Hand-over after the visit to a firm that rents out coffee counters for fairs and events.

They need a six-axis tabletop collaborative arm with an electric gripper. It passes cups over the counter and docks cup holders in the machine, next to guests and without a fence. We would build 1,500 a year at a works cost of about €3,200. Controller and supply cabinet are a separate job.

**Work**
- Payload is 1 kg at the tool flange, out to a reach of 572 mm from shoulder to flange, with every axis at 180°/s.
- Base and tool must turn a whole turn each way.
- Holders must come back to the same spot within 0.2 mm.
- A holder has a grip tab up to 20 mm wide and weighs 0.5 kg full. Each jaw must press with 30 N.
- If the power fails, neither arm nor cup may drop.

**Fit**
- The counters have four M6 threads on a 110 mm circle. The foot must stay inside a 140 mm circle, cable plug aside.
- They own other tools, so the flange is ISO 9409-1-50-4-M6, with an eight-pole M8 socket for 24 V beside it.
- The cabinet gives 48 V DC, and 150 W in ordinary work. There is no compressed air on site.

**Life in rental**
- Crews change weekly, and they knock, snag and strap down everything. No cable may run along the arm; a short lead at the tool is accepted.
- One person carries it, so 11 kg at most with gripper.
- A technician must reach and unplug any joint's electronics while the arm stays bolted down.
- The counters have splash screens, so IP40 is enough for the arm. ISO 10218-1 applies.

**Our side**
We are a machining and assembly shop. Tooling for the whole product may cost €120,000, and assembly is by hand at benches.

## Design

**What the joints have to carry**

The worst static case is the arm held straight out, level, with 1 kg at the flange. I split the 572 mm into 210 mm from shoulder to elbow, 210.5 mm from elbow to wrist bend and 151.5 mm from there to the flange.

My mass budget puts 5.3 kg beyond the shoulder, centred about 0.32 m out. J2 then needs 5.3 × 9.81 × 0.32 + 9.81 × 0.572 = 22 N m. Beyond the elbow are 4.1 kg at 0.185 m, so J3 needs 7.4 + 3.6 = 11 N m. The wrist bend, J5, carries 2 kg at 0.09 m and the payload, 3.3 N m together. J4 sees about the same when the hand is bent square to a level forearm.

Repeating within 0.2 mm at the fingertips, 678 mm out, allows 0.017°, or 1 arc minute. A planetary gear with 3 arc minutes of play would alone spend 0.6 mm. I therefore take strain wave gears, at 100:1, with crossed roller output bearings that carry the next link. At 180°/s the motors turn at 3,000 rpm.

Three gear sizes cover six joints:

| Joint | Gear | Rated / peak | Needed at most, at rest | Motor × 100, before losses | Brake × 100 |
|---|---|---|---|---|---|
| J1, J2 | 17 | 31 / 70 N m | 22 | 45 | 40 |
| J3 | 14 | 10 / 36 N m | 11 | 25 | 25 |
| J4–J6 | 11 | 5 / 11 N m | 3.3 | 10 | 10 |

J3 is a tenth over the torque for its rated life, though under the gear's 14 N m limit for a mean load. The next size is 80 mm across, as wide as the whole elbow barrel, and would hang more weight on J2. At 3,000 rpm that load leaves (10 / 11)³ × 2,000 / 3,000 = half the rated life. Full stretch with a full kilogram is a small part of serving cups, but the life over a serving cycle must be worked out; if it is too short, J3 needs the larger gear.

**Two drives to a casting**

Six separate joint modules with tubes between them would need six housings and more bolted joints. Instead, shoulder, elbow and wrist each hold two drives at right angles, tied by a tower that is open at the back. One cover then gives access to two drive boards. Between these housings stand two links without drives, the upper arm and the short forearm.

The upper arm is cranked. A straight one with the elbow hung on its outer face would put the forearm about 77 mm beside the base axis; the crank brings that to 6 mm.

J1's drive sits in the shoulder, so the foot holds only the gear's output, the inlet and a small board. It is turned from 6061, 124 mm across and 32.5 mm high, with its M6 bolts in four notches.

The five links are A356 castings with walls of 4.5 to 6.5 mm. The shoulder from solid would start as a 200 × 100 × 111 mm block of 6 kg, most of it chips. Pressure dies would strain the tooling budget, and their steel cores could not be drawn, because the room behind the drive seats is wider than the seats. So the castings are made over sand cores, and only seats, mouths, screw faces and holes are machined. The metal takes the knocks. The six covers are injection moulded in PC-ABS, 2.4 mm thick, with 1° of draft, and are cheap to replace after a bad week.

**One drive in three sizes**

From the output inward come gear, front bearing, frameless motor, rear bearing, brake, encoder rings and drive board, all in line with a hollow shaft. The stator is bonded in a turned aluminium housing. A bearing plate centres in the same bore, and carries the front bearing's seat and the gear's pilot. The front bearing locates the C45 shaft; the rear one slides under a wave washer.

All six joints share one round board of 51 mm, which passes the smallest seat, 52 mm. One ring on the motor shaft and one on the output give both angles. Collisions are found from motor current; six torque sensors would not fit the cost.

**Wires that twist**

A whole turn each way, with no outside cable, means slip rings or wires that twist. Slip rings cost more and wear, so fine wires run loose through a steel tube in each drive, ten or eleven in J1 to J5 and five in J6. Bell-mouthed bushes keep them on the axis for 98 mm in J1, which gives 360 / 0.098 = 3,670° a metre. I allow 3,950 for AWG 26. J4 and J6 have only 83 and 82.5 mm, so 4,340 and 4,360° a metre, against 4,400 for the thinner AWG 28. That is tight.

150 W at 48 V is 3.1 A. As far as J6's board three wires share each pole, as single contacts bear 2.5 to 3 A.

**A gripper without air**

With no air on site, a 24 V gear motor turns a pinion of 4.5 mm pitch radius between two racks. Its 0.45 N m gives 0.45 / 0.0045 / 2 = 50 N a rack. Steel carriers run on the hardened lips of two rails. The fingers tip the carriers, and I estimate that friction leaves about 32 N at the fingertip. The motor's brake holds 0.015 × 64 = 0.96 N m at the pinion, so the grip stays without power.

Each jaw travels 13 mm. Fully open, 13.5 mm of carrier is still on the rails, and 0.06 mm of play there becomes 0.06 × 26 / 13.5 = 0.12 mm at the fingertip.

**Putting it together, and getting back in**

Each drive is built and run in on the bench, then slid into its housing and screwed down through the gear's flange. Each link is screwed to a gear output, and its wires are threaded once it is on. J4's screws are reached through a 30.5 mm hole in the forearm, shut by a snap-in cap. Boards are plugged through the towers, then the covers close. To change a drive, the link on its output comes off first.

**Check against the brief**

- **Payload, 1 kg:** to be tested. J3 is over its rated-life torque at full stretch, and comes near 12 N m if the castings turn out heavy.
- **Reach, 572 mm:** met, 572 mm.
- **Speed, 180°/s:** missed next to guests, where the limit under ISO 10218-1 holds J1 to 21°/s at full stretch; otherwise to be tested under load. The gears' rated life is quoted at 2,000 rpm, not 3,000.
- **Whole turns:** not yet shown. J1 and J6 turn ±360°, but J6's wires come within 1% of the twist I allow. Wire life is to be tested; if it falls short, they need a longer free length. There are no hard stops, so the controller alone guards the wires. It must also store the turn count, as the output ring reads the same after a whole turn.
- **Repeatability, 0.2 mm:** to be tested. On a 20 mm tab all 15.5 mm of carrier is on the rails, and jaw play can take 0.06 × 26 / 15.5 = 0.1 mm of it, so the errors of gears and jaws must first be summed at the fingertip.
- **Grip:** opening met, 2 × 13 = 26 mm for a 20 mm tab. The 30 N is to be tested; my 32 N leaves little, and a shortfall would call for a stronger gear motor.
- **Power failure:** holding is met by calculation, with brakes on all joints and the gripper. How far a moving arm sinks before they stop it is to be tested.
- **Foot:** met, 126 mm over the socket's nose, on the 110 mm circle.
- **Tool interface:** met, with standard flange and M8 socket.
- **Supply, 48 V and 150 W:** to be tested.
- **Mass, 11 kg:** met at a rated 9.75 kg.
- **No cable along the arm:** met. The gripper's lead is outside. Its in-line coupling would snag if it hung on its own two cables, so a saddle with a cap holds it to the gripper's body, and adhesive in the saddle keeps its smooth shell from sliding lengthwise. The price is two small milled parts, two screws, and a new saddle whenever that half of the coupling is changed. The coupling stands 14 mm off the body, so a strap can still catch behind it, but then pulls on the saddle first. Whether its two M2.5 screws hold in the body's 2.5 mm wall is still to be calculated.
- **Access:** met for all six drive boards. The inlet fuse is under the foot, so changing it means unbolting the arm.
- **IP40:** to be tested. Gaps are 0.5 mm between links and 0.4 mm at covers, below the 1 mm probe.
- **ISO 10218-1:** not yet met on speed, the rest to be tested. At 180°/s and full stretch J1 swings the flange at 3.14 × 0.572 = 1.8 m/s, too fast to meet a guest. The controller therefore gets a monitored limit of 0.25 m/s for every point of arm and gripper, until measured contact forces set the final one; without them this stays unmet. The fingertips reach 0.678 m, so J1 is left 0.25 / 0.678 = 0.37 rad/s, or 21°/s, at full stretch, which slows serving. The buyer must be asked whether that is fast enough. Only a safety-rated sensor which shows that nobody can come within reach before the arm has braked may lift the limit.
- **Cost and tooling:** not costed. Sand-cored castings, one shared drive board, one drive layout and current sensing serve them. Before release, parts and hours must be priced against €3,200, and patterns and moulds against €120,000.

design.py (build123d, millimetres) builds the pieces and their assembly, and ends with product, the parts list, where each made piece names the folder of its shop programs. Its other words: bodies: what moves as one, the first standing still; joins: how the copies of a body hold; joints: a tree, each at 0 in the pose drawn; stops: copies that meet at the end of a range; couples: gears, screws, belts and cables; order: each copy with the way it comes from, and how far; show: about six seconds of the product at work; stands: false if it is held, hung or bolted down; mounted: what a wall, door or bench holds; yearly: how many are made in a year; spec: the ratings, loads, sizes and flows of such a product; drives: what moves each axis; tools: tool points with their payload; unit: two parts of one bought reducer or screw; harnesses: wires and cables with their ends, holds and runs, cut to length; tolerances: datums, sizes and fits that matter, by piece. Part 1 of 3:

FILE: design.py
"""Six-axis collaborative arm (1 kg, 572 mm) with an electric parallel gripper."""
import functools
import math
from collections import namedtuple

from build123d import *


class Sizes:
    """A set of named sizes."""

    def __init__(self, **sizes):
        self.__dict__.update(sizes)


def polar(radius, *angles):
    return [(radius * math.cos(math.radians(a)), radius * math.sin(math.radians(a))) for a in angles]


def around(diameter, count, first=0):
    return polar(diameter / 2, *(first + 360 * k / count for k in range(count)))


# ---------------------------------------------------------------- axes
SHOULDER_HEIGHT, UPPER_ARM, FOREARM, TO_FLANGE = 187, 210, 210.5, 151.5
ARM_OFFSET = 6  # the forearm's axis stands this far beside J1
POSE = {1: -37, 2: -28, 3: -41.5, 4: -27, 5: -101, 6: 35}  # degrees from the arm standing straight up
LIMIT = {1: 360, 2: 125, 3: 130, 4: 360, 5: 120, 6: 360}
SPEED, RATIO = 180, 100
GAP = 0.5  # between two links

# ---------------------------------------------------------------- fasteners
PITCH = {1.6: 0.35, 2: 0.4, 2.5: 0.45, 3: 0.5, 4: 0.7, 6: 1, 8: 0.5, 12: 1}  # M8 and M12 are the fine threads of panel sockets
HEAD = {1.6: 3, 2: 3.8, 2.5: 4.5, 3: 5.5, 4: 7, 6: 10}
CLEAR = {1.6: 1.8, 2: 2.4, 2.5: 2.9, 3: 3.4, 4: 4.5, 6: 6.6}
PILOT_PLAY, BOND_LINE, LEAD_IN, BOARD_SCREW_HOLE = 0.04, 0.06, 0.5, 2.7
CENTRE = [(0, 0)]
SEAM_ASIDE = Rot(0, 0, 17)  # keeps the seam of a round feature off the plane of symmetry

# ---------------------------------------------------------------- drives: z = 0 on the seat in the link, +z toward the output
FLANGE, PLATE, GEAR_FLANGE, HUB_PROUD = 4, 2.5, 4, 2.5
GEAR_Z = FLANGE + PLATE
GEAR_PLAY, DISH_FLOOR, LIP, LEDGE = 0.01, 2.7, 1.2, 1.5  # the gear's spigot sits in a dish of the bearing plate
REGISTER_PLAY = 0.01  # the bearing plate's own spigot sits in the stator's bore, and sets both shaft bearings in line with the gear
CAP, CAP_PLAY, CAP_ROOM = 1.21, 0.1, 0.3  # the bearing cap, of 18 gauge sheet, lies in the dish under that spigot
BEARING_WIDTH, BEARING_RISE, BALL = 5, 9, 2.4  # 68 series: outside = bore + 9
END_TURNS, AIR_GAP = 3.5, 0.4
SHAFT, SHAFT_BORE, FLAT = 15, 10.5, 0.5
JOURNAL_PRESS, SEAT_PLAY = 0.01, 0.02  # the front outer ring lies between lip and cap, and locates the shaft; the rear one slides under a wave washer
SPRING_ROOM, SPRING_FREE, SPRING_STRIP, WAVES = 1.5, 3, (23.6, 20.4, 0.25), 3
CAM_WIDTH, CIRCLIP, GROOVE_WIDTH, GROOVE = 5.5, 1, 1.1, {15: 14.3, 17: 16.2}  # DIN 471
TUBE, TUBE_PLAY, TUBE_STOCK, TUBE_WALL, TUBE_HEAD, TUBE_BOSS = 8, 0.02, 9.525, 1.5, 1.5, 7.5  # ground from 3/8 inch tube
END_BORE, SEAL_WIDTH, STEADY_WIDTH, STEADY_DEPTH = 12, 3, 3.5, 5  # the shaft's ends hold a seal and a bearing that run on the tube
BRAKE, BRAKE_SCREWS = 37, around(31, 3, 20)
RING_GAP, RING_LIP, SET_SCREW_Z = 1.4, 3.2, 4.3  # from the board to the motor ring's face, and from there to the shaft's end and to the set screw
MAGNET, MAGNET_BORE, MAGNET_HEIGHT, MAGNET_GAP = 14, 9, 3, 0.5  # the joint's ring reaches down beside its angle sensor
SENSOR_RADIUS = MAGNET / 2 + 2
BOARD, BOARD_THICK, BOARD_HOLE, BOARD_NOTCH = 51, 1.6, 8, (-9.5, -16)
MOTOR_SOCKET, PEGS, PEG = (8, -21.75), [(-7.18, 0), (-7.18, 5)], 1.7  # pin 1 of the Nano-Fit header, and its pegs from there; the mated plug stays within the board's circle
EARTH_POST, TIE_POST, PLAIN_POST = 30, 150, 230
POSTS = polar(22, EARTH_POST, PLAIN_POST, TIE_POST)
MOTOR_LEAD_ANGLE, BRAKE_LEAD_ANGLE, LEAD_SLOT = -52, -25, 7
GEAR_SCREW_ANGLES, DOWEL_ANGLE = (78, 258), 30


def drive(**sizes):
    d = Sizes(**sizes)
    d.circle, d.pilot = d.outside - 6, d.flexspline + 5
    d.mouth = GEAR_Z - d.spigot
    d.out = d.mouth + d.gear_length
    d.dish, d.cam = d.mouth - CAP, d.mouth + 0.7
    d.front, d.groove = d.dish - BEARING_WIDTH, d.cam + CAM_WIDTH + 0.1
    d.tip = d.groove + GROOVE_WIDTH + 1.3
    d.stack_front = d.stator_z - END_TURNS
    d.stack_rear = d.stack_front - d.stack
    d.floor = d.stack_rear - END_TURNS - 0.5
    d.back = d.floor - BEARING_WIDTH - SPRING_ROOM
    d.post = d.brake + 8
    d.board = d.back - d.post
    d.rings = d.board + RING_GAP
    d.shaft_end, d.tube_end = d.rings + RING_LIP, d.rings - 0.6
    d.mounts = around(d.circle, d.screws, 0 if d.screws == 6 else 10)
    d.gear_screws = polar(d.circle / 2, *GEAR_SCREW_ANGLES)
    d.outputs, d.dowel = around(d.out_circle, 6), polar(d.out_circle / 2, DOWEL_ANGLE)
    return d


# The gears have long cups; in sizes 17 and 14, the high-torque build, the output bearing lies round the cup.
# At ratio 100 the three sizes bear 31, 10 and 5 N m for their rated life at 2000 rpm, 51, 14 and 8.9 as a mean, and 70, 36 and 11 in starts and stops.
LARGE = drive(size=17, outside=80, body=67, gear_length=26.5, spigot=4.5, flexspline=43, hub=58, hub_length=14, hub_floor=3.5, roller=2.1, out_circle=51, out_screw=4,
              screws=8, cup=66, stator=60, stator_z=-3, air=35, stack=13, journal=17, brake=12, rated=31, peak=70)
MIDDLE = drive(size=14, outside=70, body=57, gear_length=23.5, spigot=4.5, flexspline=36, hub=49, hub_length=14, hub_floor=3.5, roller=1.8, out_circle=43, out_screw=4,
               screws=6, cup=56, stator=50, stator_z=-3, air=31, stack=9, journal=15, brake=12, rated=10, peak=36)
SMALL = drive(size=11, outside=64, body=43, gear_length=18.5, spigot=2.5, flexspline=28, hub=36, hub_length=9, hub_floor=7.5, roller=1.4, out_circle=24, out_screw=3,
              screws=6, cup=52, stator=38, stator_z=-4, air=24, stack=5, journal=15, brake=10, rated=5, peak=11)
DRIVES = (LARGE, MIDDLE, SMALL)
DRIVE = {1: LARGE, 2: LARGE, 3: MIDDLE, 4: SMALL, 5: SMALL, 6: SMALL}
SINK = {1: 12.5, 2: 8, 3: 6, 4: 6, 5: 8, 6: 5}  # of each drive's seat below the mouth of its housing
SEAT_RING = dict.fromkeys(DRIVE, 9.5) | {6: 6.5}
WEB, CAST_WEB, HUB_RECESS, WIRE_HOLE, BUSH_BORE, BELL = 5, 6, 1.5, 14, 6.2, 5
TIE_SPOT = {1: (0, 37), 2: (0, 37), 3: (0, 33), 5: (0, 27)}  # of the cable tie mounts on the webs
TIE_HOLES = [(-3.5, 27), (3.5, 27)]  # in J4's web, where no driver reaches; the tie is threaded before the forearm goes on
# The bushes' heads keep the bus on the axis of the joints that turn a whole turn each way: for 98 mm at J1, 83 at J4 and 82.5 at J6
TALL_BUSHES, TIE_STANDOFF = (1, 4, 6), 6
LOW_BOARD_BUSH, BOARD_BUSH, TALL_BOARD_BUSH, WIRE_BUSH, TALL_WIRE_BUSH = 1.3, 4, 9, 0.8, 4
EARTH_SPOT, EARTH_LUG = {2: (-12, 35), 5: (-10, 23)}, 0.8  # of the earth screws in the two links that have no board

# ---------------------------------------------------------------- links: the bend axis is Y through the origin
COVER_WALL, SEAM = 2.4, 0.4
TAPER = math.tan(math.radians(1))  # of barrels and towers toward their covers
BACK_CROWN, INNER_CROWN, TOP_CROWN = 200, 90, 400
RUN_OUT = 4  # the lofts run this far past each mouth
LUG, LUG_LENGTH, BOSS_FLOOR, SCREW_WELL = 7.4, 10, 2.6, 4.9
MARK = 2  # zero marks beside the mouths of the castings
Opening = namedtuple("Opening", "side y low corner screws")  # what lies beyond y on that side, down to z = low, is cover

# A housing has a barrel (radius) on the bend axis and a drum (radius) down -Z; a tower on the -Y side ties them.
SHOULDER = Sizes(wall=6, barrel=46, mouth=18, back=-61, back_edge=31, drum=50, top=73, top_edge=23, length=154, waist=46, inner=-2, inner_edge=15,
                 chin=99, chin_angle=28, chin_edge=34, chin_blend=30, blend=12, root=14, drum_joint=1, barrel_joint=2,
                 openings=[Opening(-1, -29, -86, 10, [(0, 40.5), (41, -61), (-41, -61)])])
ELBOW = Sizes(wall=5, barrel=40, mouth=13, back=-59, back_edge=21, drum=36, top=59, top_edge=18, length=125, waist=35, inner=-4, inner_edge=13,
              chin=90, chin_angle=27, chin_edge=40, chin_blend=30, blend=9, root=12, drum_joint=4, barrel_joint=3,
              openings=[Opening(-1, -28, -72, 9, [(0, 34.5), (32.5, -43), (-32.5, -43)])])
WRIST = Sizes(wall=4.5, barrel=36, mouth=16, back=-53, back_edge=21, drum=36, top=53, top_edge=18, length=115, waist=36, inner=-4, inner_edge=13,
              chin=82, chin_angle=27, chin_edge=34, chin_blend=30, blend=8, root=11, drum_joint=6, barrel_joint=5,
              openings=[Opening(-1, -26, -67, 8, [(0, 30.8), (30.3, -43), (-30.3, -43)])])
CHEEK = Sizes(wall=5, barrel=WRIST.barrel, mouth=-WRIST.mouth - GAP, back=-51, back_edge=15, drum=ELBOW.drum, top=52, top_edge=20,
              length=FOREARM - ELBOW.length - GAP, waist=38, inner=-20, inner_edge=12, chin=79, chin_angle=55, chin_edge=20, chin_blend=4,
              blend=4, root=9, drum_joint=4, barrel_joint=5, openings=[Opening(-1, -41, -70, 4, [(0, 29), (29.5, -44), (-29.5, -44)])])
# The upper arm has a low and a high leg on opposite sides, and a waisted neck that crosses from one to the other.
ARM = Sizes(wall=6.5, low_mouth=SHOULDER.mouth + GAP, high_mouth=ARM_OFFSET - ELBOW.mouth - GAP, low_inner=22, high_inner=-13, low_back=64, high_back=-56,
            low_edge=19, high_edge=29, neck_z=109, neck_rise=29, neck_span=45, neck=33, neck_flare=9, blend=16,
            openings=[Opening(-1, -40, None, 0, [(27, 228), (-27, 228), (33, 140), (-33, 140)]),
                      Opening(1, 49, None, 0, [(31, -24), (-31, -24), (38.5, 70), (-38.5, 70)])])
CHEEK_PLUG, CHEEK_HOLE, CHEEK_PLUG_DEPTH, CHEEK_LEDGE, BARB = 32, 30.5, 2, 1.2, 0.35  # shuts the way to the J4 screws

# ---------------------------------------------------------------- foot
FOOT, FOOT_RIM, FOOT_CONE, FOOT_NECK, RING = 124, 8, 24.5, 96, 102
RING_MARK_ANGLE, SCALLOP = -135, 0.6  # the grey ring's zero mark, and the depth to which the notches run out in its flare
FOOT_TOP = SHOULDER_HEIGHT - SHOULDER.length - GAP
BOLTS, BOLT_LENGTH, NOTCH, NOTCH_FLOOR = around(110, 4), 12, 13, 6
CELLAR, BOTTOM, BOTTOM_THICK, BOTTOM_RECESS, BOTTOM_SCREWS, EAR = 91, 95, 1.9, 2.2, around(100, 4, 25), 10.5
SOCKET_ANGLE, SOCKET_Z, SOCKET_FACE, SOCKET_NOTCH = 50, 9.3, 53, 22  # the notch takes a 14 mm socket wrench
BASE_BOARD, BASE_BOARD_CHORD, BASE_BOARD_TURN, BASE_POSTS, BASE_SPACER = 88, 25, -90, [(-26, -29.5), (26, -29.5)], 2
INLET_HEADER, ARM_HEADER, HEADER_PITCH = (15.25, -34.25), (-7.25, -34.25), 2  # pin 1 of the base board's two JST PHD headers
PIN_RELIEF, PIN_RELIEF_DEPTH = 8, 2  # pockets in the ceiling, which keep 2 mm from the headers' untrimmed tails

# ---------------------------------------------------------------- tool end: z along J6 from the J5 axis
BAND, BAND_Z, BAND_END, BAND_LIP = 2 * WRIST.drum, WRIST.length + GAP, 142.8, 148
PORT_Z, PORT_FACE, BUTTON_ANGLES, BEZEL = 129.5, 35.2, (145, 215), 12
TOOL_FLANGE, TOOL_RECESS, RECESS_DEPTH, TOOL_THREADS, TOOL_PIN = 63, 31.5, 6, around(50, 4, 45), polar(25, 270)  # ISO 9409-1-50-4-M6
BAND_MARK_ANGLE, RIM_HOLE, RIM_HOLE_Z, RIM_HOLE_ANGLES = 120, 2.5, 6.4, (80, 200, 320)  # the band's zero mark, and the blind holes in the flange's rim
BAND_BORE, THIN_WEB, FLANGE_ROOM, FLANGE_FLOOR = 48, 3.5, 41.5, 1.2
BUS_BAY, BUS_BAY_ENDS = 8, [(-3, 19.5), (3, 19.5)]  # in the flange, over the bus and its clip
FLANGE_SCREWS = polar(27, 24, 112, 180, 292)  # uneven, so that the flange goes on one way only
WIRE_WAY, WIRE_WAY_ENDS, PARTITION = 8, [(27, -2.2), (27, 2.2)], 1  # a pocket behind each port, walled off from the gear
BUTTON_BODY, BUTTON_LUGS, TOOL_SOCKET_BODY = 8, 3, 7
TOOL_BOARD, TOOL_POSTS, TOOL_POST, TOOL_POST_HEIGHT = 40, polar(16.7, 90, 270), 5, 2
CLIP_BORE, CLIP_STRIP, CLIP_WIDTH, CLIP_REACH, CLIP_TURN = 2, 0.8, 4.6, 4.6, 135

# ---------------------------------------------------------------- gripper
ADAPTER = 4
SPIGOT, TONGUE, TONGUE_GAP, TONGUE_CORNER, TONGUE_PLAY = 5, (48.5, 18, 8), 36, 3.5, 0.1
GRIP_WIDTH, GRIP_DEPTH, GRIP_EDGE, GRIP_LENGTH, GRIP_PLATE, GUIDE = 55, 29, 1, 62.5, 3.5, 11.5
GRIP_ROOM, GRIP_SCREWS, SIDE_SCREW_Z = (48, 24), [(-23.3, 10.3), (23.3, -10.3)], 4.5
GROMMET_Z, LAMP_Z, LAMP_HOLES, FACE_HOLES = 38.5, 38, [(0, -10), (0, 10)], [(z, x) for z in (27, 35, 43) for x in (-10, 10)]
CARD, CARD_NOTCH, CARD_X, CARD_START = (23.6, GRIP_LENGTH - 0.5), (17.6, 9), 12.5, -28  # the gripper's board, shut in between adapter and motor plate
GEARMOTOR, GEARMOTOR_LENGTH, GEARMOTOR_SCREWS, GEARMOTOR_SEAT = 20, 52, [(7.5, 0), (-7.5, 0)], 2
MODULE, PINION_TEETH, PINION_WIDTH, PINION_BORE, BACKLASH = 0.5, 18, 5, 4, 0.04
PITCH_RADIUS = MODULE * PINION_TEETH / 2
# Two hardened rails stand against a land of the motor plate, and their lips run in the grooves of both jaw carriers.
# z = 0 lies on the rails' soles; a jaw's x = 0 lies on its finger's inner face.
RAIL_SCREWS = [(-10, 12), (10, 12)]
EDGE_SCREWS = [(side * x, side * y) for side in (1, -1) for x, y in RAIL_SCREWS]
RAIL_WALL, RAIL_EDGE, RAIL_LIP, RAIL_LEAD_IN, LAND, LAND_LENGTH = 9.3, 7, 3, 0.4, 0.5, 36
CARRIER_LENGTH, CARRIER_WIDTH, FINGER_Z = 15.5, 18, 17.5
CARRIER_Z, CARRIER_SEAT, SLIDE_PLAY, SIDE_PLAY = 6.2, 0.6, 0.06, 0.1  # rack and finger each lie in a seat of the carrier
RACK_FROM, RACK_BACK, RACK_Z, RACK_TOP, RACK_CORNER = -18, 7.8, 0.8, 6, 2
RACK_HEAD, RACK_SCREWS, RACK_SCREW_SEAT = (4, 1.6), [(8.5, 5.1), (12.9, 5.1)], 3.4  # the head begins at this x and y
TOE_FROM, TOE_TO, TOE_TIP, STOP_PIN = 7, 9, -2, 3  # the rack's toe meets a pin when the jaw is open
STROKE, OPENED = 13, 9  # of each jaw, and as it stands
FINGER, FINGER_HEEL, FINGER_TIP, FINGER_SCREWS, PAD = (14, CARRIER_WIDTH, 18.5), 9, 4, [(3.3, 0), (9.2, 0)], 1
STOP_PINS = [(side * (PAD + STROKE + TOE_TO + STOP_PIN / 2), side * (TOE_TIP + STOP_PIN / 2)) for side in (1, -1)]
PAD_SIZE, PAD_CORNER, FINGER_EDGE = (FINGER[2] - 3, FINGER[1] - 1), 1, 1
BODY_Z = TO_FLANGE + ADAPTER
PLATE_Z = BODY_Z + GRIP_LENGTH
GUIDE_Z = PLATE_Z + GRIP_PLATE
LEAD, BOOT, PLUG_ELBOW, PLUG_TAIL, PLUG_TURN = 4.4, 12, 19.5, 13, 15
COUPLING_FROM, COUPLING_TO, COUPLING_PARTS = Vector(-33, 33, 196), Vector(19, 37, 154.5), (17, 17, 32.5)
# A saddle and its cap hold the coupling's 14 mm shell to the gripper's body; their own z = 0 lies on the body's face.
COUPLING_WAY = (COUPLING_TO - COUPLING_FROM).normalized()
CLAMP_AT, CLAMP_SHELL = COUPLING_FROM + COUPLING_WAY * 41.5, 14
CLAMP_FACE = Plane((CLAMP_AT.X, GRIP_DEPTH / 2, CLAMP_AT.Z - BODY_Z), (COUPLING_WAY.X, 0, COUPLING_WAY.Z), (0, 1, 0))
CLAMP_BORE = Plane((0, 0, CLAMP_AT.Y - GRIP_DEPTH / 2), (0, 1, 0), (math.hypot(COUPLING_WAY.X, COUPLING_WAY.Z), 0, COUPLING_WAY.Y))  # leans 3.4 degrees, as the coupling does
CLAMP, CLAMP_CROWN, CLAMP_SPLIT, CLAMP_EAR, CLAMP_SCREWS = (10, 27), (17, 30.5), 18.5, 22, [(0, 11), (0, -11)]

# ---------------------------------------------------------------- frames of the links, and of each drive in its two links
AT_FOOT = Pos(0, 0, BOLT_LENGTH - NOTCH_FLOOR)  # on the bench's top; the tips of the screws in the bench are z = 0
AT_SHOULDER = AT_FOOT * Pos(0, 0, SHOULDER_HEIGHT) * Rot(0, 0, POSE[1])
AT_ARM = AT_SHOULDER * Rot(0, POSE[2], 0)
AT_FOREARM = AT_ARM * Pos(0, ARM_OFFSET, UPPER_ARM) * Rot(0, POSE[3], 0)
AT_CHEEK = AT_FOREARM * Pos(0, 0, FOREARM) * Rot(0, 0, POSE[4])
AT_HAND = AT_CHEEK * Rot(0, POSE[5], 0)
AT_TOOL = AT_HAND * Rot(0, 0, POSE[6] + 90)
FLIP = Rot(180, 0, 0)
AT = {SHOULDER: AT_SHOULDER, ARM: AT_ARM, ELBOW: AT_FOREARM * FLIP, CHEEK: AT_CHEEK, WRIST: AT_HAND * FLIP}
HOUSING = {1: SHOULDER, 2: SHOULDER, 3: ELBOW, 4: ELBOW, 5: WRIST, 6: WRIST}
SEAT = {j: Plane((0, 0, SINK[j] - h.length), (1, 0, 0), (0, 0, -1)) if j == h.drum_joint else Plane((0, h.mouth - SINK[j], 0), (1, 0, 0), (0, 1, 0))
        for j, h in HOUSING.items()}
SOCKET = {1: Plane((0, 0, FOOT_TOP + GAP + SINK[1]), (1, 0, 0), (0, 0, -1)),
          2: Plane((0, ARM.low_mouth - GAP - SINK[2], 0), (-1, 0, 0), (0, 1, 0)),
          3: Plane((0, ARM.high_mouth + GAP + SINK[3], UPPER_ARM), (-1, 0, 0), (0, -1, 0)),
          4: Plane((0, 0, -CHEEK.length - GAP - SINK[4]), (-1, 0, 0), (0, 0, 1)),
          5: Plane((0, CHEEK.mouth + GAP + SINK[5], 0), (-1, 0, 0), (0, -1, 0)),
          6: Plane.XY.offset(WRIST.length - SINK[6])}
AT_SEAT = {j: AT[HOUSING[j]] * SEAT[j].location for j in SEAT}
AT_SOCKET = {j: at * SOCKET[j].location for j, at in {1: AT_FOOT, 2: AT_ARM, 3: AT_ARM, 4: AT_CHEEK, 5: AT_CHEEK, 6: AT_TOOL}.items()}
SOCKETS_OF = {ARM: (2, 3), CHEEK: (4, 5)}
CEILING = SOCKET[1].origin.Z - LARGE.out - WEB  # of the room under the foot


def radial(angle, z):
    """A frame on the Z axis at height z, whose own z points outward."""
    return Plane((0, 0, z), (0, 0, 1), (*polar(1, angle)[0], 0))


# ================================================================ features that many pieces share
# Round cuts along a frame's z, from their mouth at start to end. kind: face, pocket, counterbore, fit, slot (a pocket from its first spot to its second),
# undercut (behind a narrower hole), drill, ream, tap, sink or chamfer (of a bore that is there).
Cut = namedtuple("Cut", "kind d spots start end frame", defaults=[Plane.XY])
DRILL_POINT = 0.5 / math.tan(math.radians(70))


def rod(diameter, z0, z1, spots=CENTRE, mode=Mode.ADD):
    with Locations(*[(x, y, (z0 + z1) / 2) for x, y in spots]):
        Cylinder(diameter / 2, abs(z1 - z0), mode=mode)


def block(x0, x1, y0, y1, z0, z1, mode=Mode.ADD):
    with Locations(((x0 + x1) / 2, (y0 + y1) / 2, (z0 + z1) / 2)):
        Box(abs(x1 - x0), abs(y1 - y0), abs(z1 - z0), mode=mode)


def hexagon(flats, z0, z1, mode=Mode.ADD):
    with BuildSketch(Plane.XY.offset(z0)) as outline:
        RegularPolygon(flats / 2, 6, major_radius=False)
    extrude(outline.sketch, z1 - z0, mode=mode)


def turned(profile, mode=Mode.ADD):
    """Revolves a closed profile of (diameter, z) about Z."""
    revolve(Face(Wire.make_polygon([(d / 2, 0, z) for d, z in profile])), Axis.Z, mode=mode)


def cut_profile(c):
    """The cut's (diameter, depth) from its mouth down."""
    deep = abs(c.end - c.start)
    if c.kind == "tap":
        core, drilled = c.d - PITCH[c.d], deep + 2 * PITCH[c.d]
        return [(c.d, 0), (c.d, deep), (core, deep), (core, drilled), (0, drilled + core * DRILL_POINT)]
    if c.kind == "ream":
        return [(c.d, 0), (c.d, deep), (c.d - 0.2, deep), (c.d - 0.2, deep + 0.6), (0, deep + 0.6 + (c.d - 0.2) * DRILL_POINT)]
    if c.kind == "fit":
        return [(c.d + 2 * LEAD_IN, 0), (c.d, LEAD_IN), (c.d, deep), (0, deep)]
    if c.kind == "chamfer":
        return [(c.d + 2 * deep, 0), (c.d - 2 * deep, 2 * deep), (0, 2 * deep)]
    if c.kind == "sink":
        return [(c.d, 0), (0, c.d / 2)]
    return [(c.d, 0), (c.d, deep), (0, deep + c.d * DRILL_POINT * (c.kind == "drill"))]


def machine(cuts):
    for c in cuts:
        way = math.copysign(1, c.end - c.start)
        if c.kind == "slot":
            with BuildSketch(c.frame.offset(c.start)) as outline:
                SlotCenterPoint((Vector(c.spots[0]) + Vector(c.spots[1])) / 2, c.spots[1], c.d)
            extrude(outline.sketch, c.end - c.start, mode=Mode.SUBTRACT)
            continue
        section = Face(Wire.make_polygon([(d / 2, 0, c.start + way * z) for d, z in [(0, 0), *cut_profile(c)]]))
        tool = Solid.revolve(section, 360, Axis.Z)
        add([c.frame.location * Pos(*spot) * SEAM_ASIDE * tool for spot in c.spots], mode=Mode.SUBTRACT)


def threads_of(cuts):
    return [{"male": False, "d": c.d, "pitch": PITCH[c.d], "from": c.frame.from_local_coords((*spot, c.start)), "to": c.frame.from_local_coords((*spot, c.end))}
            for c in cuts if c.kind == "tap" for spot in c.spots]


# ================================================================ the sculpted skins
# A form gives, for a point, its distance from the surface and the surface's normal there.
def round_form(x, y, z, radius):
    reach = math.sqrt(x * x + y * y + z * z) or 1e-9
    return reach - radius, x / reach, y / reach, z / reach


def leg_form(x, z, z0, r0, z1, r1):
    """A tapered slot outline between two circles on Z, drawn out along Y."""
    slope = (r1 - r0) / (z1 - z0)
    middle = min(max(z + abs(x) * slope, min(z0, z1)), max(z0, z1))
    return round_form(x, 0, z - middle, r0 + slope * (middle - z0))


def filleted(a, b, size, way=1):
    """Two forms joined, with a conic fillet where they meet."""
    width = size * (1 - a[1] * b[1] - a[2] * b[2] - a[3] * b[3]) + 1e-6
    share = min(max(0.5 + 0.5 * way * (b[0] - a[0]) / width, 0), 1)
    gap, *normal = (q + (p - q) * share for p, q in zip(a, b))
    return gap - way * width * share * (1 - share), *round_form(*normal, 0)[1:]


def trimmed(a, b, size):
    """One form trimmed by another, with the edge rounded."""
    return filleted(a, b, size, -1)


def housing_form(h, x, y, z):
    taper, slope = TAPER * (y - h.mouth), math.radians(h.chin_angle)
    back, side = round_form(x, y - h.back - BACK_CROWN, 0, BACK_CROWN), round_form(x, y, 0, h.drum)
    chin = side[0] * math.cos(slope) - (z + h.chin) * math.sin(slope), side[1] * math.cos(slope), side[2] * math.cos(slope), -math.sin(slope)
    tower = trimmed(leg_form(x, z, 0, h.barrel + taper, -h.length, h.waist + taper), back, h.back_edge)
    tower = trimmed(tower, filleted(chin, round_form(x, y, 0, h.drum - 2), h.chin_blend), h.chin_edge)
    tower = trimmed(tower, round_form(x, y - h.inner + INNER_CROWN, 0, INNER_CROWN), h.inner_edge)
    barrel = trimmed(round_form(x, 0, z, h.barrel + taper), back, h.back_edge)
    drum = trimmed(side, round_form(x, y, z + h.top + TOP_CROWN, TOP_CROWN), h.top_edge)
    return filleted(filleted(tower, drum, h.root), barrel, h.blend)


def arm_form(a, x, y, z):
    across = min(max(y / a.neck_span, -1.8), 1.8)
    neck_z, neck_radius = a.neck_z - a.neck_rise * across, a.neck + a.neck_flare * across**2
    low_radius, high_radius = SHOULDER.barrel - TAPER * (y - a.low_mouth), ELBOW.barrel + TAPER * (y - a.high_mouth)
    low_back, high_back = round_form(x, y - a.low_back + BACK_CROWN, 0, BACK_CROWN), round_form(x, y - a.high_back - BACK_CROWN, 0, BACK_CROWN)
    neck = trimmed(trimmed(round_form(x, 0, z - neck_z, neck_radius), low_back, a.low_edge), high_back, a.high_edge)
    low = trimmed(leg_form(x, z, 0, low_radius, neck_z, neck_radius), low_back, a.low_edge)
    low = trimmed(low, round_form(x, y - a.low_inner - INNER_CROWN, 0, INNER_CROWN), SHOULDER.inner_edge)
    high = trimmed(leg_form(x, z, UPPER_ARM, high_radius, neck_z, neck_radius), high_back, a.high_edge)
    high = trimmed(high, round_form(x, y - a.high_inner + 70, 0, 70), ELBOW.inner_edge)
    crank = filleted(filleted(neck, low, a.blend), high, a.blend)
    crank = filleted(crank, trimmed(round_form(x, 0, z, low_radius), low_back, a.low_edge), 4)
    return filleted(crank, trimmed(round_form(x, 0, z - UPPER_ARM, high_radius), high_back, a.high_edge), 6)


def stations(h):
    """Where the loft's main sections stand, from mouth to mouth: (y, z) of their two ends in the plane of symmetry, and their half width."""
    if h is ARM:
        low, high, y0, y1 = SHOULDER.barrel, ELBOW.barrel, h.low_mouth - RUN_OUT, h.high_mouth + RUN_OUT
        return [(y0, low, y0, -low, low), (21, 48, 62, -32, low), (20, 56, 64, 45, low), (10, 66, 50, 120, 38), (-45, 97, -8, 150, 35),
                (-54, 225, -12, 168, high), (y1, UPPER_ARM + high, y1, UPPER_ARM - high, high)]
    end, mouth = -h.length - RUN_OUT, h.mouth + RUN_OUT
    return [(h.drum, end, -h.drum, end, h.drum), (h.drum, (end - h.top) / 2, -h.drum, (end - h.top) / 2, h.drum),
            (h.drum - 5, -h.top - 5, h.back + 5, -h.top - 5, h.drum), (h.inner + h.blend + 5, -h.top, h.back, -h.top / 2, h.waist),
            (h.inner, -(h.top + h.barrel) / 2, h.back, 5, h.barrel), (h.inner + h.blend / 2, -h.barrel, h.back + 15, h.barrel - 2, h.barrel),
            (mouth, -h.barrel, mouth, h.barrel, h.barrel)]


@functools.cache
def sections(h):
    """Half sections spread evenly over the link's form, each a row of (point, normal)."""
    form = functools.partial(arm_form if h is ARM else housing_form, h)

    def middle(*points):
        return [sum(c) / len(c) for c in zip(*points)]

    def on_form(point):
        for _ in range(2):
            gap, *normal = form(*point)
            point = [c - gap * n for c, n in zip(point, normal)]
        return point

    turns = [k * math.pi / 24 for k in range(25)]
    rows = [[(half * math.sin(t), (y0 + y1 + (y0 - y1) * math.cos(t)) / 2, (z0 + z1 + (z0 - z1) * math.cos(t)) / 2) for t in turns] for y0, z0, y1, z1, half in stations(h)]
    for _ in range(3):
        rows = [row for a, b in zip(rows, rows[1:]) for row in (a, list(map(middle, a, b)))] + rows[-1:]
        for _ in range(10):
            for before, row, after in zip(rows, rows[1:], rows[2:]):
                beside = [(-row[1][0], *row[1][1:]), *row, (-row[-2][0], *row[-2][1:])]
                row[:] = [on_form(middle(*near)) for near in zip(before, after, beside, beside[2:], row)]
    return [[(Vector(*p), Vector(*form(*p)[1:])) for p in map(on_form, row)] for row in rows]


@functools.cache
def skin(h, wall=0):
    """The link's outer body as one solid, or the room inside a wall of that thickness."""
    rows = [[point - normal * wall for point, normal in row] for row in sections(h)]
    for k in (0, -1):
        y0, z0, y1, _, _ = stations(h)[k]
        rows[k] = [Vector(p.X, y0, p.Z) if y0 == y1 else Vector(p.X, p.Y, z0) for p in rows[k]]
    curves = [Edge.make_spline([Vector(0, row[0].Y, row[0].Z), *row[1:-1], Vector(0, row[-1].Y, row[-1].Z)], [Vector(row[1].X, 0, 0), Vector(-row[-2].X, 0, 0)],
                               parameters=list(range(len(row))), scale=False) for row in rows]
    half = Shell.make_loft([Wire([curve]) for curve in curves]).face()
    ends = [Face(Wire([curve, curve.mirror(Plane.YZ)])) for curve in (curves[0], curves[-1])]
    return Solid(Shell([half, half.mirror(Plane.YZ), *ends]))


def rim_frame(o):
    """On the faces of an opening's lugs, with z out toward the cover."""
    return Plane((0, o.y + o.side * SEAM, 0), (-o.side, 0, 0), (0, o.side, 0))


def beyond(o, seam=0, reach=300):
    """All that lies on the cover's side of an opening's edge."""
    y, far = o.y + o.side * seam, o.y + o.side * reach
    low = -reach if o.low is None else o.low + seam
    with BuildPart() as zone:
        with BuildSketch(Plane.YZ) as outline:
            Polygon((y, low), (y, UPPER_ARM + reach), (far, UPPER_ARM + reach), (far, low - reach * math.tan(math.radians(5))), align=None)
            if o.corner:
                fillet(outline.vertices().sort_by_distance((y, low, 0))[0], o.corner - seam)
        extrude(amount=reach, both=True)
    return zone.part


def lugs(o, stock=0):
    """The bosses inside an opening's rim that its cover is screwed to."""
    with BuildPart() as bosses:
        turned([(0, stock), (LUG, stock), (LUG, 2 - LUG_LENGTH), (LUG - 4, -LUG_LENGTH), (0, -LUG_LENGTH)])
    return [rim_frame(o).location * Pos(*spot) * SEAM_ASIDE * bosses.part for spot in o.screws]


def lug_cuts(o):
    return [Cut("face", LUG + 0.2, o.screws, 1, 0, rim_frame(o)), Cut("tap", 2.5, o.screws, 0, -6.3, rim_frame(o))]


def zero_marks(h):
    if h is ARM:
        spots = [(SHOULDER.barrel, h.low_mouth + 2.5, 0), (ELBOW.barrel, h.high_mouth - 2.5, UPPER_ARM)]
    else:
        spots = [(h.barrel, h.mouth - 2.5, 0), (h.drum, 0, 2.5 - h.length)]
    with BuildPart() as mark:
        with BuildSketch(Plane.YZ.offset(0.8)):
            Rectangle(MARK, MARK)
        extrude(amount=-1.6, taper=8)
    return [Pos(*spot) * mark.part for spot in spots]


def mouth_radius(j):
    return HOUSING[j].drum if j == HOUSING[j].drum_joint else HOUSING[j].barrel


def seat_cuts(j):
    """The seat that a drive is screwed into."""
    d, frame = DRIVE[j], SEAT[j]
    return [Cut("face", 2 * mouth_radius(j) + 2, CENTRE, SINK[j] + RUN_OUT + 1, SINK[j], frame), Cut("pocket", d.outside + 1, CENTRE, SINK[j], 0, frame),
            Cut("fit", d.cup, CENTRE, 0, -SEAT_RING[j] - 0.5, frame), Cut("tap", 3, d.mounts, 0, -8.5 if j == 6 else -6.5, frame)]


def wiring_cuts(j):
    """The thread of a web's tie mount or the holes for its tie, and the bright seat and thread of its earth lug."""
    out, frame, cuts = DRIVE[j].out, SOCKET[j], []
    if j in TIE_SPOT:
        cuts += [Cut("tap", 2.5, [TIE_SPOT[j]], web_back(j), out - HUB_RECESS - 1, frame)]
    if j == CHEEK.drum_joint:
        cuts += [Cut("drill", CLEAR[3], TIE_HOLES, out - HUB_RECESS, web_back(j) + 0.5, frame)]
    if j in EARTH_SPOT:
        x, y = EARTH_SPOT[j]
        cuts += [Cut("slot", 8, [(x, y), (x, y + 12)], out + CAST_WEB + 0.5, out + WEB, frame), Cut("tap", 3, [(x, y)], out + WEB, out - HUB_RECESS - 1, frame)]
    return cuts


def web_back(j):
    return DRIVE[j].out + (WEB if j == 1 else CAST_WEB)


def socket_cuts(j):
    """The cup that a drive's output hub is screwed into."""
    d, frame, mouth = DRIVE[j], SOCKET[j], SINK[j] + GAP
    return [Cut("face", 2 * mouth_radius(j) + 2, CENTRE, mouth - RUN_OUT - 1, mouth, frame), Cut("pocket", d.outside + 1.5, CENTRE, mouth, d.out - HUB_RECESS, frame),
            Cut("fit", d.hub, CENTRE, d.out - HUB_RECESS, d.out, frame), Cut("drill", WIRE_HOLE, CENTRE, d.out, d.out + CAST_WEB + 0.5, frame), *hub_holes(j),
            Cut("pocket", d.out_circle + HEAD[d.out_screw] + 1, CENTRE, d.out + CAST_WEB + 0.5, d.out + WEB, frame), *wiring_cuts(j)]


def hub_holes(j):
    d = DRIVE[j]
    return [Cut("drill", CLEAR[d.out_screw], d.outputs, d.out, d.out + WEB + 0.5, SOCKET[j]), Cut("ream", 3.02, d.dowel, d.out, d.out + WEB + 0.2, SOCKET[j])]


LEDGE_Z = -CHEEK.top - CHEEK_PLUG_DEPTH
ACCESS_CUTS = [Cut("pocket", CHEEK_PLUG, CENTRE, 6 - CHEEK.top, LEDGE_Z), Cut("pocket", CHEEK_HOLE, CENTRE, LEDGE_Z, -CHEEK.top - CHEEK.wall - 1.5),
               Cut("undercut", CHEEK_PLUG, CENTRE, LEDGE_Z - CHEEK_LEDGE, LEDGE_Z - CHEEK_LEDGE - 4)]


def link_cuts(h):
    joints = [c for j in SOCKETS_OF[h] for c in socket_cuts(j)] if h in SOCKETS_OF else seat_cuts(h.drum_joint) + seat_cuts(h.barrel_joint)
    return ACCESS_CUTS * (h is CHEEK) + joints + [c for o in h.openings for c in lug_cuts(o)]


def seat_ring(j):
    """The ring that a drive sits on, with its fillet into the wall."""
    outside, inside, front, rear = 2 * mouth_radius(j) + 4, 2 * (mouth_radius(j) - HOUSING[j].wall), SINK[j] + RUN_OUT + 1, -SEAT_RING[j]
    with BuildPart() as ring:
        turned([(0, front), (outside, front), (outside, rear - 3.7), (inside + 1, rear - 3.7), (inside - 1.4, rear - 1), (inside - 5, rear), (0, rear)])
    return ring.part


def bulkheads(h):
    """The metal that stands across each mouth before it is bored."""
    if h in SOCKETS_OF:
        return [SOCKET[j].location * Pos(0, -12) * Solid.make_cylinder(DRIVE[j].outside / 2 + 16.5, web_back(j)) for j in SOCKETS_OF[h]]
    return [SEAT[j].location * SEAM_ASIDE * seat_ring(j) for j in (h.drum_joint, h.barrel_joint)]


@functools.cache
def hollow(h, stock=0):
    """The room inside a casting, together with all that its covers take away."""
    with BuildPart() as room:
        add(skin(h, h.wall))
        add(bulkheads(h), mode=Mode.SUBTRACT)
        for o in h.openings:
            add(beyond(o))
            add(lugs(o, stock), mode=Mode.SUBTRACT)
    return room.part


def make_link(h):
    with BuildPart() as link:
        add(skin(h))
        add(hollow(h), mode=Mode.SUBTRACT)
        add(zero_marks(h), mode=Mode.SUBTRACT)
        machine(link_cuts(h))
    return link.part


def cover_room(h, o):
    """The inside of a cover, round its screw bosses."""
    with BuildPart() as room:
        add(skin(h, COVER_WALL))
        with Locations(rim_frame(o)), Locations(*[(x, y, 19) for x, y in o.screws]):
            Cone(4.1, 4.1 + 40 * TAPER, 40, rotation=SEAM_ASIDE, mode=Mode.SUBTRACT)
    return room.part


def screw_wells(o):
    with BuildPart() as well:
        turned([(0, -1), (2.8, -1), (3, BOSS_FLOOR), (SCREW_WELL, BOSS_FLOOR), (SCREW_WELL + 70 * TAPER, BOSS_FLOOR + 35), (0, BOSS_FLOOR + 35)])
    return [rim_frame(o).location * Pos(*spot) * SEAM_ASIDE * well.part for spot in o.screws]


def make_cover(h, number=0):
    o = h.openings[number]
    with BuildPart() as cover:
        add(skin(h))
        add(beyond(o, SEAM), mode=Mode.INTERSECT)
        add(cover_room(h, o), mode=Mode.SUBTRACT)
        add(screw_wells(o), mode=Mode.SUBTRACT)
    return cover.part


# ================================================================ foot
HUB_Z = CEILING + WEB
FOOT_OUTSIDE = [(FOOT - 1, 0), (FOOT, 0.5), (FOOT, FOOT_RIM - 1.5), (FOOT - 0.6, FOOT_RIM), (FOOT - 2, FOOT_RIM + 1.5), (RING, FOOT_CONE), (FOOT_NECK, FOOT_CONE),
                (FOOT_NECK, FOOT_TOP - LEAD_IN), (FOOT_NECK - 2 * LEAD_IN, FOOT_TOP)]
FOOT_CUP = [(LARGE.outside + 1.5, FOOT_TOP), (LARGE.outside + 1.5, FOOT_TOP - 2), (LARGE.body + 2, FOOT_TOP - 2), (LARGE.body + 2, HUB_Z + HUB_RECESS),
            (LARGE.hub + 2 * LEAD_IN, HUB_Z + HUB_RECESS), (LARGE.hub, HUB_Z + HUB_RECESS - LEAD_IN), (LARGE.hub, HUB_Z), (WIRE_HOLE, HUB_Z)]
FOOT_CELLAR = [(WIRE_HOLE, CEILING + 0.3), (WIRE_HOLE + 0.6, CEILING), (CELLAR, CEILING), (CELLAR, BOTTOM_RECESS), (BOTTOM + 1, BOTTOM_RECESS), (BOTTOM + 1, 0)]
BASE_PORT, BASE_FRAME = radial(SOCKET_ANGLE, SOCKET_Z), Plane.XY.rotated((0, 0, BASE_BOARD_TURN))
PIN_ROWS = [[(HEADER_PITCH * k - x, y + HEADER_PITCH / 2) for k in (0, pins / 2 - 1)] for (x, y), pins in ((INLET_HEADER, 10), (ARM_HEADER, 12))]
FOOT_CUTS = [*[Cut("slot", NOTCH, [(x, y), (x * 1.3, y * 1.3)], FOOT_CONE + 0.2, NOTCH_FLOOR) for x, y in BOLTS], Cut("drill", CLEAR[6], BOLTS, NOTCH_FLOOR, -0.5),
             *hub_holes(1), *wiring_cuts(1), Cut("tap", 2.5, BASE_POSTS, CEILING, CEILING + 5.5, BASE_FRAME),
             *[Cut("slot", PIN_RELIEF, row, CEILING, CEILING + PIN_RELIEF_DEPTH, BASE_FRAME) for row in PIN_ROWS],
             Cut("pocket", EAR + 1, BOTTOM_SCREWS, 0, BOTTOM_RECESS), Cut("tap", 3, BOTTOM_SCREWS, BOTTOM_RECESS, BOTTOM_RECESS + 9),
             Cut("slot", SOCKET_NOTCH, [(0, 0), (-SOCKET_Z - 1, 0)], FOOT / 2 + 0.5, SOCKET_FACE, BASE_PORT),
             Cut("drill", 11, CENTRE, SOCKET_FACE, 36, BASE_PORT), Cut("tap", 12, CENTRE, SOCKET_FACE, 43, BASE_PORT)]


def make_foot():
    with BuildPart() as foot:
        turned(FOOT_OUTSIDE + FOOT_CUP + FOOT_CELLAR)
        machine(FOOT_CUTS)
    return foot.part


BOTTOM_CUTS = [Cut("drill", CLEAR[3], BOTTOM_SCREWS, 0, BOTTOM_THICK + 0.5), Cut("sink", 6.8, BOTTOM_SCREWS, 0, BOTTOM_THICK)]


def bottom_outline():
    with BuildSketch() as outline:
        Circle(BOTTOM / 2)
        with Locations(*BOTTOM_SCREWS):
            Circle(EAR / 2)
    return outline.sketch


def make_bottom_plate():
    with BuildPart() as plate:
        extrude(bottom_outline(), BOTTOM_THICK)
        machine(BOTTOM_CUTS)
    return plate.part


def make_base_ring():
    high, flare = FOOT_TOP - FOOT_CONE, RING + 0.6
    with BuildPart() as ring:
        turned([(FOOT_NECK + 0.7, 0), (flare, 0), (RING - 1.4, high), (FOOT_NECK + 0.5, high)])
        with Locations((0, 0, high / 2)), PolarLocations((flare + NOTCH) / 2 - SCALLOP, len(BOLTS)):
            Cone(NOTCH / 2, NOTCH / 2 + high * TAPER, high, mode=Mode.SUBTRACT)
        with BuildSketch(Plane.XY.offset(high)), PolarLocations(RING / 2 - 0.3, 1, RING_MARK_ANGLE):
            Rectangle(MARK, MARK)
        extrude(amount=-3, taper=3, mode=Mode.SUBTRACT)
    return ring.part


def make_ring(outside, bore, length):
    """Tubes, spacers and washers."""
    with BuildPart() as ring:
        rod(outside, 0, length)
        Hole(bore / 2)
    return ring.part


def make_base_board():
    with BuildPart() as board:
        rod(BASE_BOARD, 0, BOARD_THICK)
        split(bisect_by=Plane.XZ.offset(BASE_BOARD_CHORD))
        with Locations((0, -LARGE.out_circle / 2)):
            Hole(HEAD[LARGE.out_screw] / 2 + 1)
        with Locations(*BASE_POSTS):
            Hole(BOARD_SCREW_HOLE / 2)
    return board.part


def make_panel_socket(thread, flats, length):
    """A round socket that is screwed in from outside; the panel's face is z = 0."""
    with BuildPart() as socket:
        rod(thread, -length, thread * 0.8)
        hexagon(flats, 0, thread / 4)
        rod(thread - 2, 1, thread, mode=Mode.SUBTRACT)
    return socket.part


# ================================================================ the drives' made pieces
def motor_housing_profile(d):
    """Outside from the rear, and inside from the front."""
    cup, seat = d.cup - PILOT_PLAY, SHAFT + BEARING_RISE + SEAT_PLAY
    return ([(cup - 2 * LEAD_IN, d.back), (cup, d.back + LEAD_IN), (cup, 0), (d.outside, 0), (d.outside, FLANGE)],
            [(d.stator + 2 * LEAD_IN, FLANGE), (d.stator, FLANGE - LEAD_IN), (d.stator, d.stack_rear), (d.stator - 2.4, d.stack_rear), (d.stator - 2.4, d.floor),
             (seat + 0.6, d.floor), (seat, d.floor - 0.3), (seat, d.back)])


def motor_housing_cuts(d):
    return [Cut("slot", LEAD_SLOT, polar(max(d.stator / 2 - 4, 19.5), MOTOR_LEAD_ANGLE) + polar(d.cup / 2 + 4, MOTOR_LEAD_ANGLE), d.back, d.stack_rear - 0.3),
            Cut("drill", CLEAR[3], d.mounts, FLANGE, -0.5), Cut("tap", 3, d.gear_screws, FLANGE, -1),
            Cut("tap", 2.5, BRAKE_SCREWS, d.back, d.floor + 1), Cut("tap", 2.5, POSTS, d.back, d.floor + 1),
            Cut("chamfer", SHAFT + BEARING_RISE + SEAT_PLAY, CENTRE, d.back, d.back + 0.4)]


def make_motor_housing(d):
    with BuildPart() as housing:
        turned(sum(motor_housing_profile(d), []))
        machine(motor_housing_cuts(d))
    return housing.part


def bearing_plate_profile(d):
    """Outside from the rear; and from the front the gear's pilot and the bearing's seat, which are bored in one chucking."""
    seat, spigot, floor, lip = d.journal + BEARING_RISE + SEAT_PLAY, d.stator - REGISTER_PLAY, d.dish - CAP_PLAY, d.front - CAP_PLAY
    web, rear = floor - DISH_FLOOR, lip - LIP
    return ([(seat + 6, rear), (seat + 6, web), (spigot - 2 * LEAD_IN, web), (spigot, web + LEAD_IN), (spigot, FLANGE), (d.outside, FLANGE), (d.outside, GEAR_Z)],
            [(d.pilot + 0.6, GEAR_Z), (d.pilot, GEAR_Z - 0.3), (d.pilot, floor), (seat + 0.6, floor), (seat, floor - 0.3), (seat, lip), (seat - 2 * LEDGE, lip), (seat - 2 * LEDGE, rear)])


def bearing_plate_cuts(d):
    return [Cut("drill", CLEAR[3], d.mounts + d.gear_screws, GEAR_Z, FLANGE - 0.5)]


def make_bearing_plate(d):
    with BuildPart() as plate:
        turned(sum(bearing_plate_profile(d), []))
        machine(bearing_plate_cuts(d))
    return plate.part


def bearing_cap_sizes(d):
    """Outside and bore."""
    return d.pilot - CAP_ROOM, d.journal + BEARING_RISE - 2 * LEDGE


def make_bearing_cap(d):
    """Takes the wave washer's preload and the cam's thrust from the front outer ring to the gear's spigot."""
    return make_ring(*bearing_cap_sizes(d), CAP)


def shaft_profile(d, stock=0):
    """From the rear end to the rotor's collar, and from there to the front end."""
    seat = d.journal + 2.5
    rear, front, lead = SHAFT + JOURNAL_PRESS + 2 * stock, d.journal + JOURNAL_PRESS + 2 * stock, 0.3 + stock
    return ([(SHAFT - 0.6, d.shaft_end), (rear, d.shaft_end + lead), (rear, d.floor), (SHAFT + 2.5, d.floor), (SHAFT + 2.5, d.stack_rear - 2), (seat + 2, d.stack_rear - 2)],
            [(seat + 2, d.stack_rear), (seat, d.stack_rear), (seat, d.front), (front, d.front), (front, d.tip - lead), (d.journal - 0.6, d.tip)])


def shaft_bores(d):
    """The seats of the tube's seal and of its bearing, each from its end of the shaft inward."""
    return [[(size + 0.6, end), (size, end + math.copysign(0.3, depth)), (size, end + depth), (SHAFT_BORE, end + depth)]
            for size, end, depth in ((END_BORE, d.tip, -SEAL_WIDTH - 0.3), (END_BORE + SEAT_PLAY, d.shaft_end, STEADY_DEPTH))]


def shaft_flats(d):
    """(height above the axis, from, to) of the flats that drive the brake's disc and the gear's cam."""
    return [(SHAFT / 2 - FLAT, d.back + 0.5, d.shaft_end), (d.journal / 2 - FLAT, d.dish + 0.4, d.tip)]

def make_motor_shaft(d):
    seal, steady = shaft_bores(d)
    with BuildPart() as shaft:
        turned([*sum(shaft_profile(d), []), *seal, *steady[::-1]])
        turned([(GROOVE[d.journal], d.groove), (d.journal + 1, d.groove), (d.journal + 1, d.groove + GROOVE_WIDTH), (GROOVE[d.journal], d.groove + GROOVE_WIDTH)], Mode.SUBTRACT)
        for height, z0, z1 in shaft_flats(d):
            block(height, height + 2, -6, 6, z0, z1, Mode.SUBTRACT)
    return shaft.part


def tube_profile(d, stock=0):
    """The ground shank, from its lead-in to the head."""
    shank = TUBE - TUBE_PLAY + 2 * stock
    return [(shank - 0.4, d.tube_end), (shank, d.tube_end + 0.7), (shank, d.out - TUBE_HEAD), (TUBE_STOCK, d.out - TUBE_HEAD)]


def make_cable_tube(d):
    bore, end = TUBE_STOCK - 2 * TUBE_WALL, d.out - 0.3
    with BuildPart() as tube:
        turned([*tube_profile(d), (TUBE_STOCK, end), (bore, end), (bore, d.tube_end)])
    return tube.part


def make_drive_board():
    with BuildPart() as board:
        with BuildSketch():
            Circle(BOARD / 2)
            with Locations(BOARD_NOTCH):
                RectangleRounded(BOARD / 2, BOARD / 2, 1.5, align=Align.MAX, mode=Mode.SUBTRACT)
        extrude(amount=BOARD_THICK)
        Hole(BOARD_HOLE / 2)
        with Locations(*[(-x, y) for x, y in POSTS]):
            Hole(BOARD_SCREW_HOLE / 2)
        with Locations(MOTOR_SOCKET), Locations(*PEGS):
            Hole(PEG / 2)
    return board.part


# ================================================================ the drives' bought pieces
def raceway(d, play=0):
    """The square section in which the crossed rollers run."""
    z, half = d.out - d.hub_length + d.roller + 1.4, d.roller + play
    return [(d.hub - 2 * half, z), (d.hub, z - half), (d.hub + 2 * half, z), (d.hub, z + half)]


def make_circular_spline(d):
    """The toothed ring, with the output bearing's outer race."""
    front, pilot, race = d.out - HUB_PROUD, d.pilot - GEAR_PLAY, d.out - d.hub_length - 0.5
    with BuildPart() as ring:
        turned([(d.flexspline + 0.2, d.mouth), (pilot - 0.6, d.mouth), (pilot, d.mouth + 0.3), (pilot, GEAR_Z), (d.outside, GEAR_Z), (d.outside, GEAR_Z + GEAR_FLANGE),
                (d.body, GEAR_Z + GEAR_FLANGE), (d.body, front - 0.5), (d.body - 1, front), (d.hub + 5, front), (d.hub + 5, front - 1.8), (d.hub + 0.1, front - 1.8),
                (d.hub + 0.1, race), (d.flexspline + 0.2, race)])
        turned([(d.body - 4.4, GEAR_Z), (d.body - 1.6, GEAR_Z), (d.body - 1.6, GEAR_Z + 0.8), (d.body - 4.4, GEAR_Z + 0.8)], Mode.SUBTRACT)
        turned(raceway(d), Mode.SUBTRACT)
        with Locations(*d.mounts, *d.gear_screws):
            Hole(CLEAR[3] / 2)
    return ring.part


def flexspline_threads(d):
    return [Cut("tap", d.out_screw, d.outputs, d.out, d.out - 2 * d.out_screw - 0.3)]


def make_flexspline(d):
    """The flexible cup, with the inner race that is the output hub."""
    hub, root, bottom, rim, boss = d.hub - PILOT_PLAY, d.out - d.hub_length, d.out - d.hub_floor, d.mouth + 0.4, TUBE + 4
    with BuildPart() as cup:
        turned([(d.flexspline - 1, rim), (d.flexspline, rim), (d.flexspline, bottom), (d.flexspline + 1, bottom), (d.flexspline + 1, root), (hub, root),
                (hub, d.out - LEAD_IN), (hub - 2 * LEAD_IN, d.out), (0, d.out), (0, bottom), (d.flexspline - 1, bottom)])
        rod(boss, d.out - TUBE_BOSS, d.out)
        with Locations((0, 0, d.out)):
            CounterBoreHole(TUBE / 2, TUBE / 2 + 1, TUBE_HEAD)
        turned(raceway(d, 0.03), Mode.SUBTRACT)
        for c in flexspline_threads(d):
            rod(c.d, c.start, c.end, c.spots, Mode.SUBTRACT)
        rod(3, d.out, d.out - 4, d.dowel, Mode.SUBTRACT)
    return cup.part


def make_crossed_rollers(d):
    with BuildPart() as rollers:
        turned(raceway(d))
    return rollers.part


def make_lip_seal(d):
    front = d.out - HUB_PROUD
    with BuildPart() as seal:
        turned([(d.hub + 5, front), (d.hub + 5, front - 1.8), (d.hub + 3.6, front - 1.8), (d.hub + 2.8, front - 0.9), (d.hub - PILOT_PLAY, front - 1.6), (d.hub - PILOT_PLAY, front - 1), (d.hub + 2, front)])
    return seal.part


def flatted_bore(diameter, z0, z1, play=PILOT_PLAY):
    with BuildSketch(Plane.XY.offset(z0)) as bore:
        Circle((diameter + play) / 2)
        split(bisect_by=Plane.YZ.offset((diameter + PILOT_PLAY) / 2 - FLAT), keep=Keep.BOTTOM)
    extrude(bore.sketch, z1 - z0, mode=Mode.SUBTRACT)


def make_wave_generator(d):
    """The oval cam in its thin ball bearing; it is pressed on until its hub meets the front bearing."""
    radius = d.flexspline / 2 - 0.55
    with BuildPart() as cam:
        with BuildSketch(Plane.XY.offset(d.cam)):
            Ellipse(radius, radius - d.flexspline / RATIO)
        extrude(amount=CAM_WIDTH)
        with BuildSketch(Plane.XY.offset(d.cam), Plane.XY.offset(d.cam + CAM_WIDTH - 1)):
            Circle(radius - 1.3)
            Circle(radius - 3.5, mode=Mode.SUBTRACT)
        extrude(amount=1, mode=Mode.SUBTRACT)
        flatted_bore(d.journal, d.cam, d.cam + CAM_WIDTH, 0)
        turned([(d.journal + 0.8, d.dish), (d.journal + 2.9, d.dish), (d.journal + 2.9, d.cam), (d.journal, d.cam), (d.journal, d.dish + 0.4)])
    return cam.part


def make_circlip(shaft):
    """DIN 471."""
    bore = GROOVE[shaft]
    with BuildPart() as clip:
        with BuildSketch():
            with Locations((-0.5, 0)):
                Circle(bore / 2 + 1.7)
            with Locations((bore / 2 + 1.3, 0)):
                RectangleRounded(4, 8, 1.5)
                with GridLocations(0, 4.4, 1, 2):
                    Circle(0.85, mode=Mode.SUBTRACT)
                Rectangle(8, 1, mode=Mode.SUBTRACT)
            Circle(bore / 2, mode=Mode.SUBTRACT)
        extrude(amount=CIRCLIP)
    return clip.part


def make_tube_seal():
    """Its lip faces the gear's grease, toward +z."""
    lip = TUBE - TUBE_PLAY
    with BuildPart() as seal:
        turned([(TUBE + 1, 0), (END_BORE - 0.4, 0), (END_BORE, 0.4), (END_BORE, SEAL_WIDTH), (END_BORE - 1.4, SEAL_WIDTH), (END_BORE - 1.4, 0.9), (TUBE + 1.8, 0.9),
                (lip + 1, SEAL_WIDTH - 0.3), (lip, SEAL_WIDTH - 0.3), (lip, SEAL_WIDTH - 0.9)])
    return seal.part


def make_stator(d):
    """Twelve teeth, with potted end turns."""
    iron, coil = d.stator - BOND_LINE, d.stator - 3.2
    with BuildPart() as stator:
        turned([(d.air + 1.5, d.stator_z), (coil, d.stator_z), (coil, d.stack_front), (iron, d.stack_front), (iron, d.stack_rear + 0.3), (iron - 0.6, d.stack_rear), (coil, d.stack_rear),
                (coil, d.stack_rear - END_TURNS), (d.air + 1.5, d.stack_rear - END_TURNS), (d.air + 1.5, d.stack_rear), (d.air, d.stack_rear), (d.air, d.stack_front), (d.air + 1.5, d.stack_front)])
        with PolarLocations(d.air / 2, 12):
            block(-0.5, 0.6, -0.6, 0.6, d.stack_rear, d.stack_front, Mode.SUBTRACT)
    return stator.part


def make_rotor(d):
    """Ten magnets on a steel sleeve."""
    bore = d.journal + 2.5 + BOND_LINE
    with BuildPart() as rotor:
        turned([(bore + 0.8, d.stack_rear), (d.air - 2 * AIR_GAP, d.stack_rear), (d.air - 2 * AIR_GAP, d.stack_front), (bore, d.stack_front), (bore, d.stack_rear + 0.4)])
        with PolarLocations(d.air / 2, 10):
            block(-1.8, 0, -0.4, 0.4, d.stack_rear, d.stack_front, Mode.SUBTRACT)
    return rotor.part


def ball_track(bore, play=0, mode=Mode.ADD):
    with Locations((0, 0, BEARING_WIDTH / 2)):
        Torus((bore + BEARING_RISE / 2) / 2, BALL / 2 + play, mode=mode)


def make_inner_ring(bore):
    with BuildPart() as ring:
        turned([(bore + 0.6, 0), (bore + 2.9, 0), (bore + 2.9, BEARING_WIDTH), (bore + 0.6, BEARING_WIDTH), (bore, BEARING_WIDTH - 0.3), (bore, 0.3)])
        ball_track(bore, 0.02, Mode.SUBTRACT)
    return ring.part


def make_outer_ring(bore):
    """With the balls and the shields."""
    outside = bore + BEARING_RISE
    with BuildPart() as ring:
        turned([(bore + 3, 0), (outside - 0.6, 0), (outside, 0.3), (outside, BEARING_WIDTH - 0.3), (outside - 0.6, BEARING_WIDTH), (bore + 3, BEARING_WIDTH)])
        ball_track(bore)
    return ring.part


def make_steady_ring(outer):
    """A ring of the MR128 bearing; the outer one has the balls and the shields."""
    inside, outside = (TUBE + 1.2, END_BORE) if outer else (TUBE, TUBE + 1.1)
    with BuildPart() as ring:
        turned([(inside, 0), (outside, 0), (outside, STEADY_WIDTH), (inside, STEADY_WIDTH)])
        chamfer(ring.edges().filter_by(GeomType.CIRCLE).group_by(SortBy.RADIUS)[-outer], 0.15)
        with Locations((0, 0, STEADY_WIDTH / 2)):
            Torus((TUBE + END_BORE) / 4, 0.6 if outer else 0.62, mode=Mode.ADD if outer else Mode.SUBTRACT)
    return ring.part


def make_wave_washer():
    """As fitted; its crests press on the rear bearing's outer ring."""
    outside, bore, strip = SPRING_STRIP
    rise, turns = (SPRING_ROOM + 0.2 - strip) / 2, range(0, 360, 15)
    rims = [Edge.make_spline([Vector(*polar(size / 2, a)[0], rise * (1 - math.cos(math.radians(WAVES * a)))) for a in turns], periodic=True) for size in (outside, bore)]
    with BuildPart() as washer:
        add(Solid.extrude(Face.make_surface_from_curves(*rims), (0, 0, strip)))
    return washer.part


BRAKE_GRIP = 7  # under the heads of the brake's screws


def make_brake(length):
    """Coil, springs and pressure plates; the mounting face is z = 0."""
    bore = SHAFT + 4
    with BuildPart() as brake:
        turned([(bore, 0), (BRAKE, 0), (BRAKE, -length), (bore, -length), (bore, -3.6), (27, -3.6), (27, -2), (bore, -2)])
        with Locations(*BRAKE_SCREWS):
            Hole(CLEAR[2.5] / 2)
        rod(5, -BRAKE_GRIP, -length, BRAKE_SCREWS, Mode.SUBTRACT)
    return brake.part


def make_brake_disc():
    """It slides on the shaft's flat, so that the springs clamp both of its faces."""
    with BuildPart() as disc:
        rod(SHAFT + 3.4, -0.5, -6.5)
        rod(26.4, -2.2, -3.4)
        flatted_bore(SHAFT, -7, 0)
    return disc.part


SET_SCREW, RING_HUB = radial(0, SET_SCREW_Z), 22
RING_THREAD = [Cut("tap", 2, CENTRE, RING_HUB / 2, SHAFT / 2 - FLAT, SET_SCREW)]
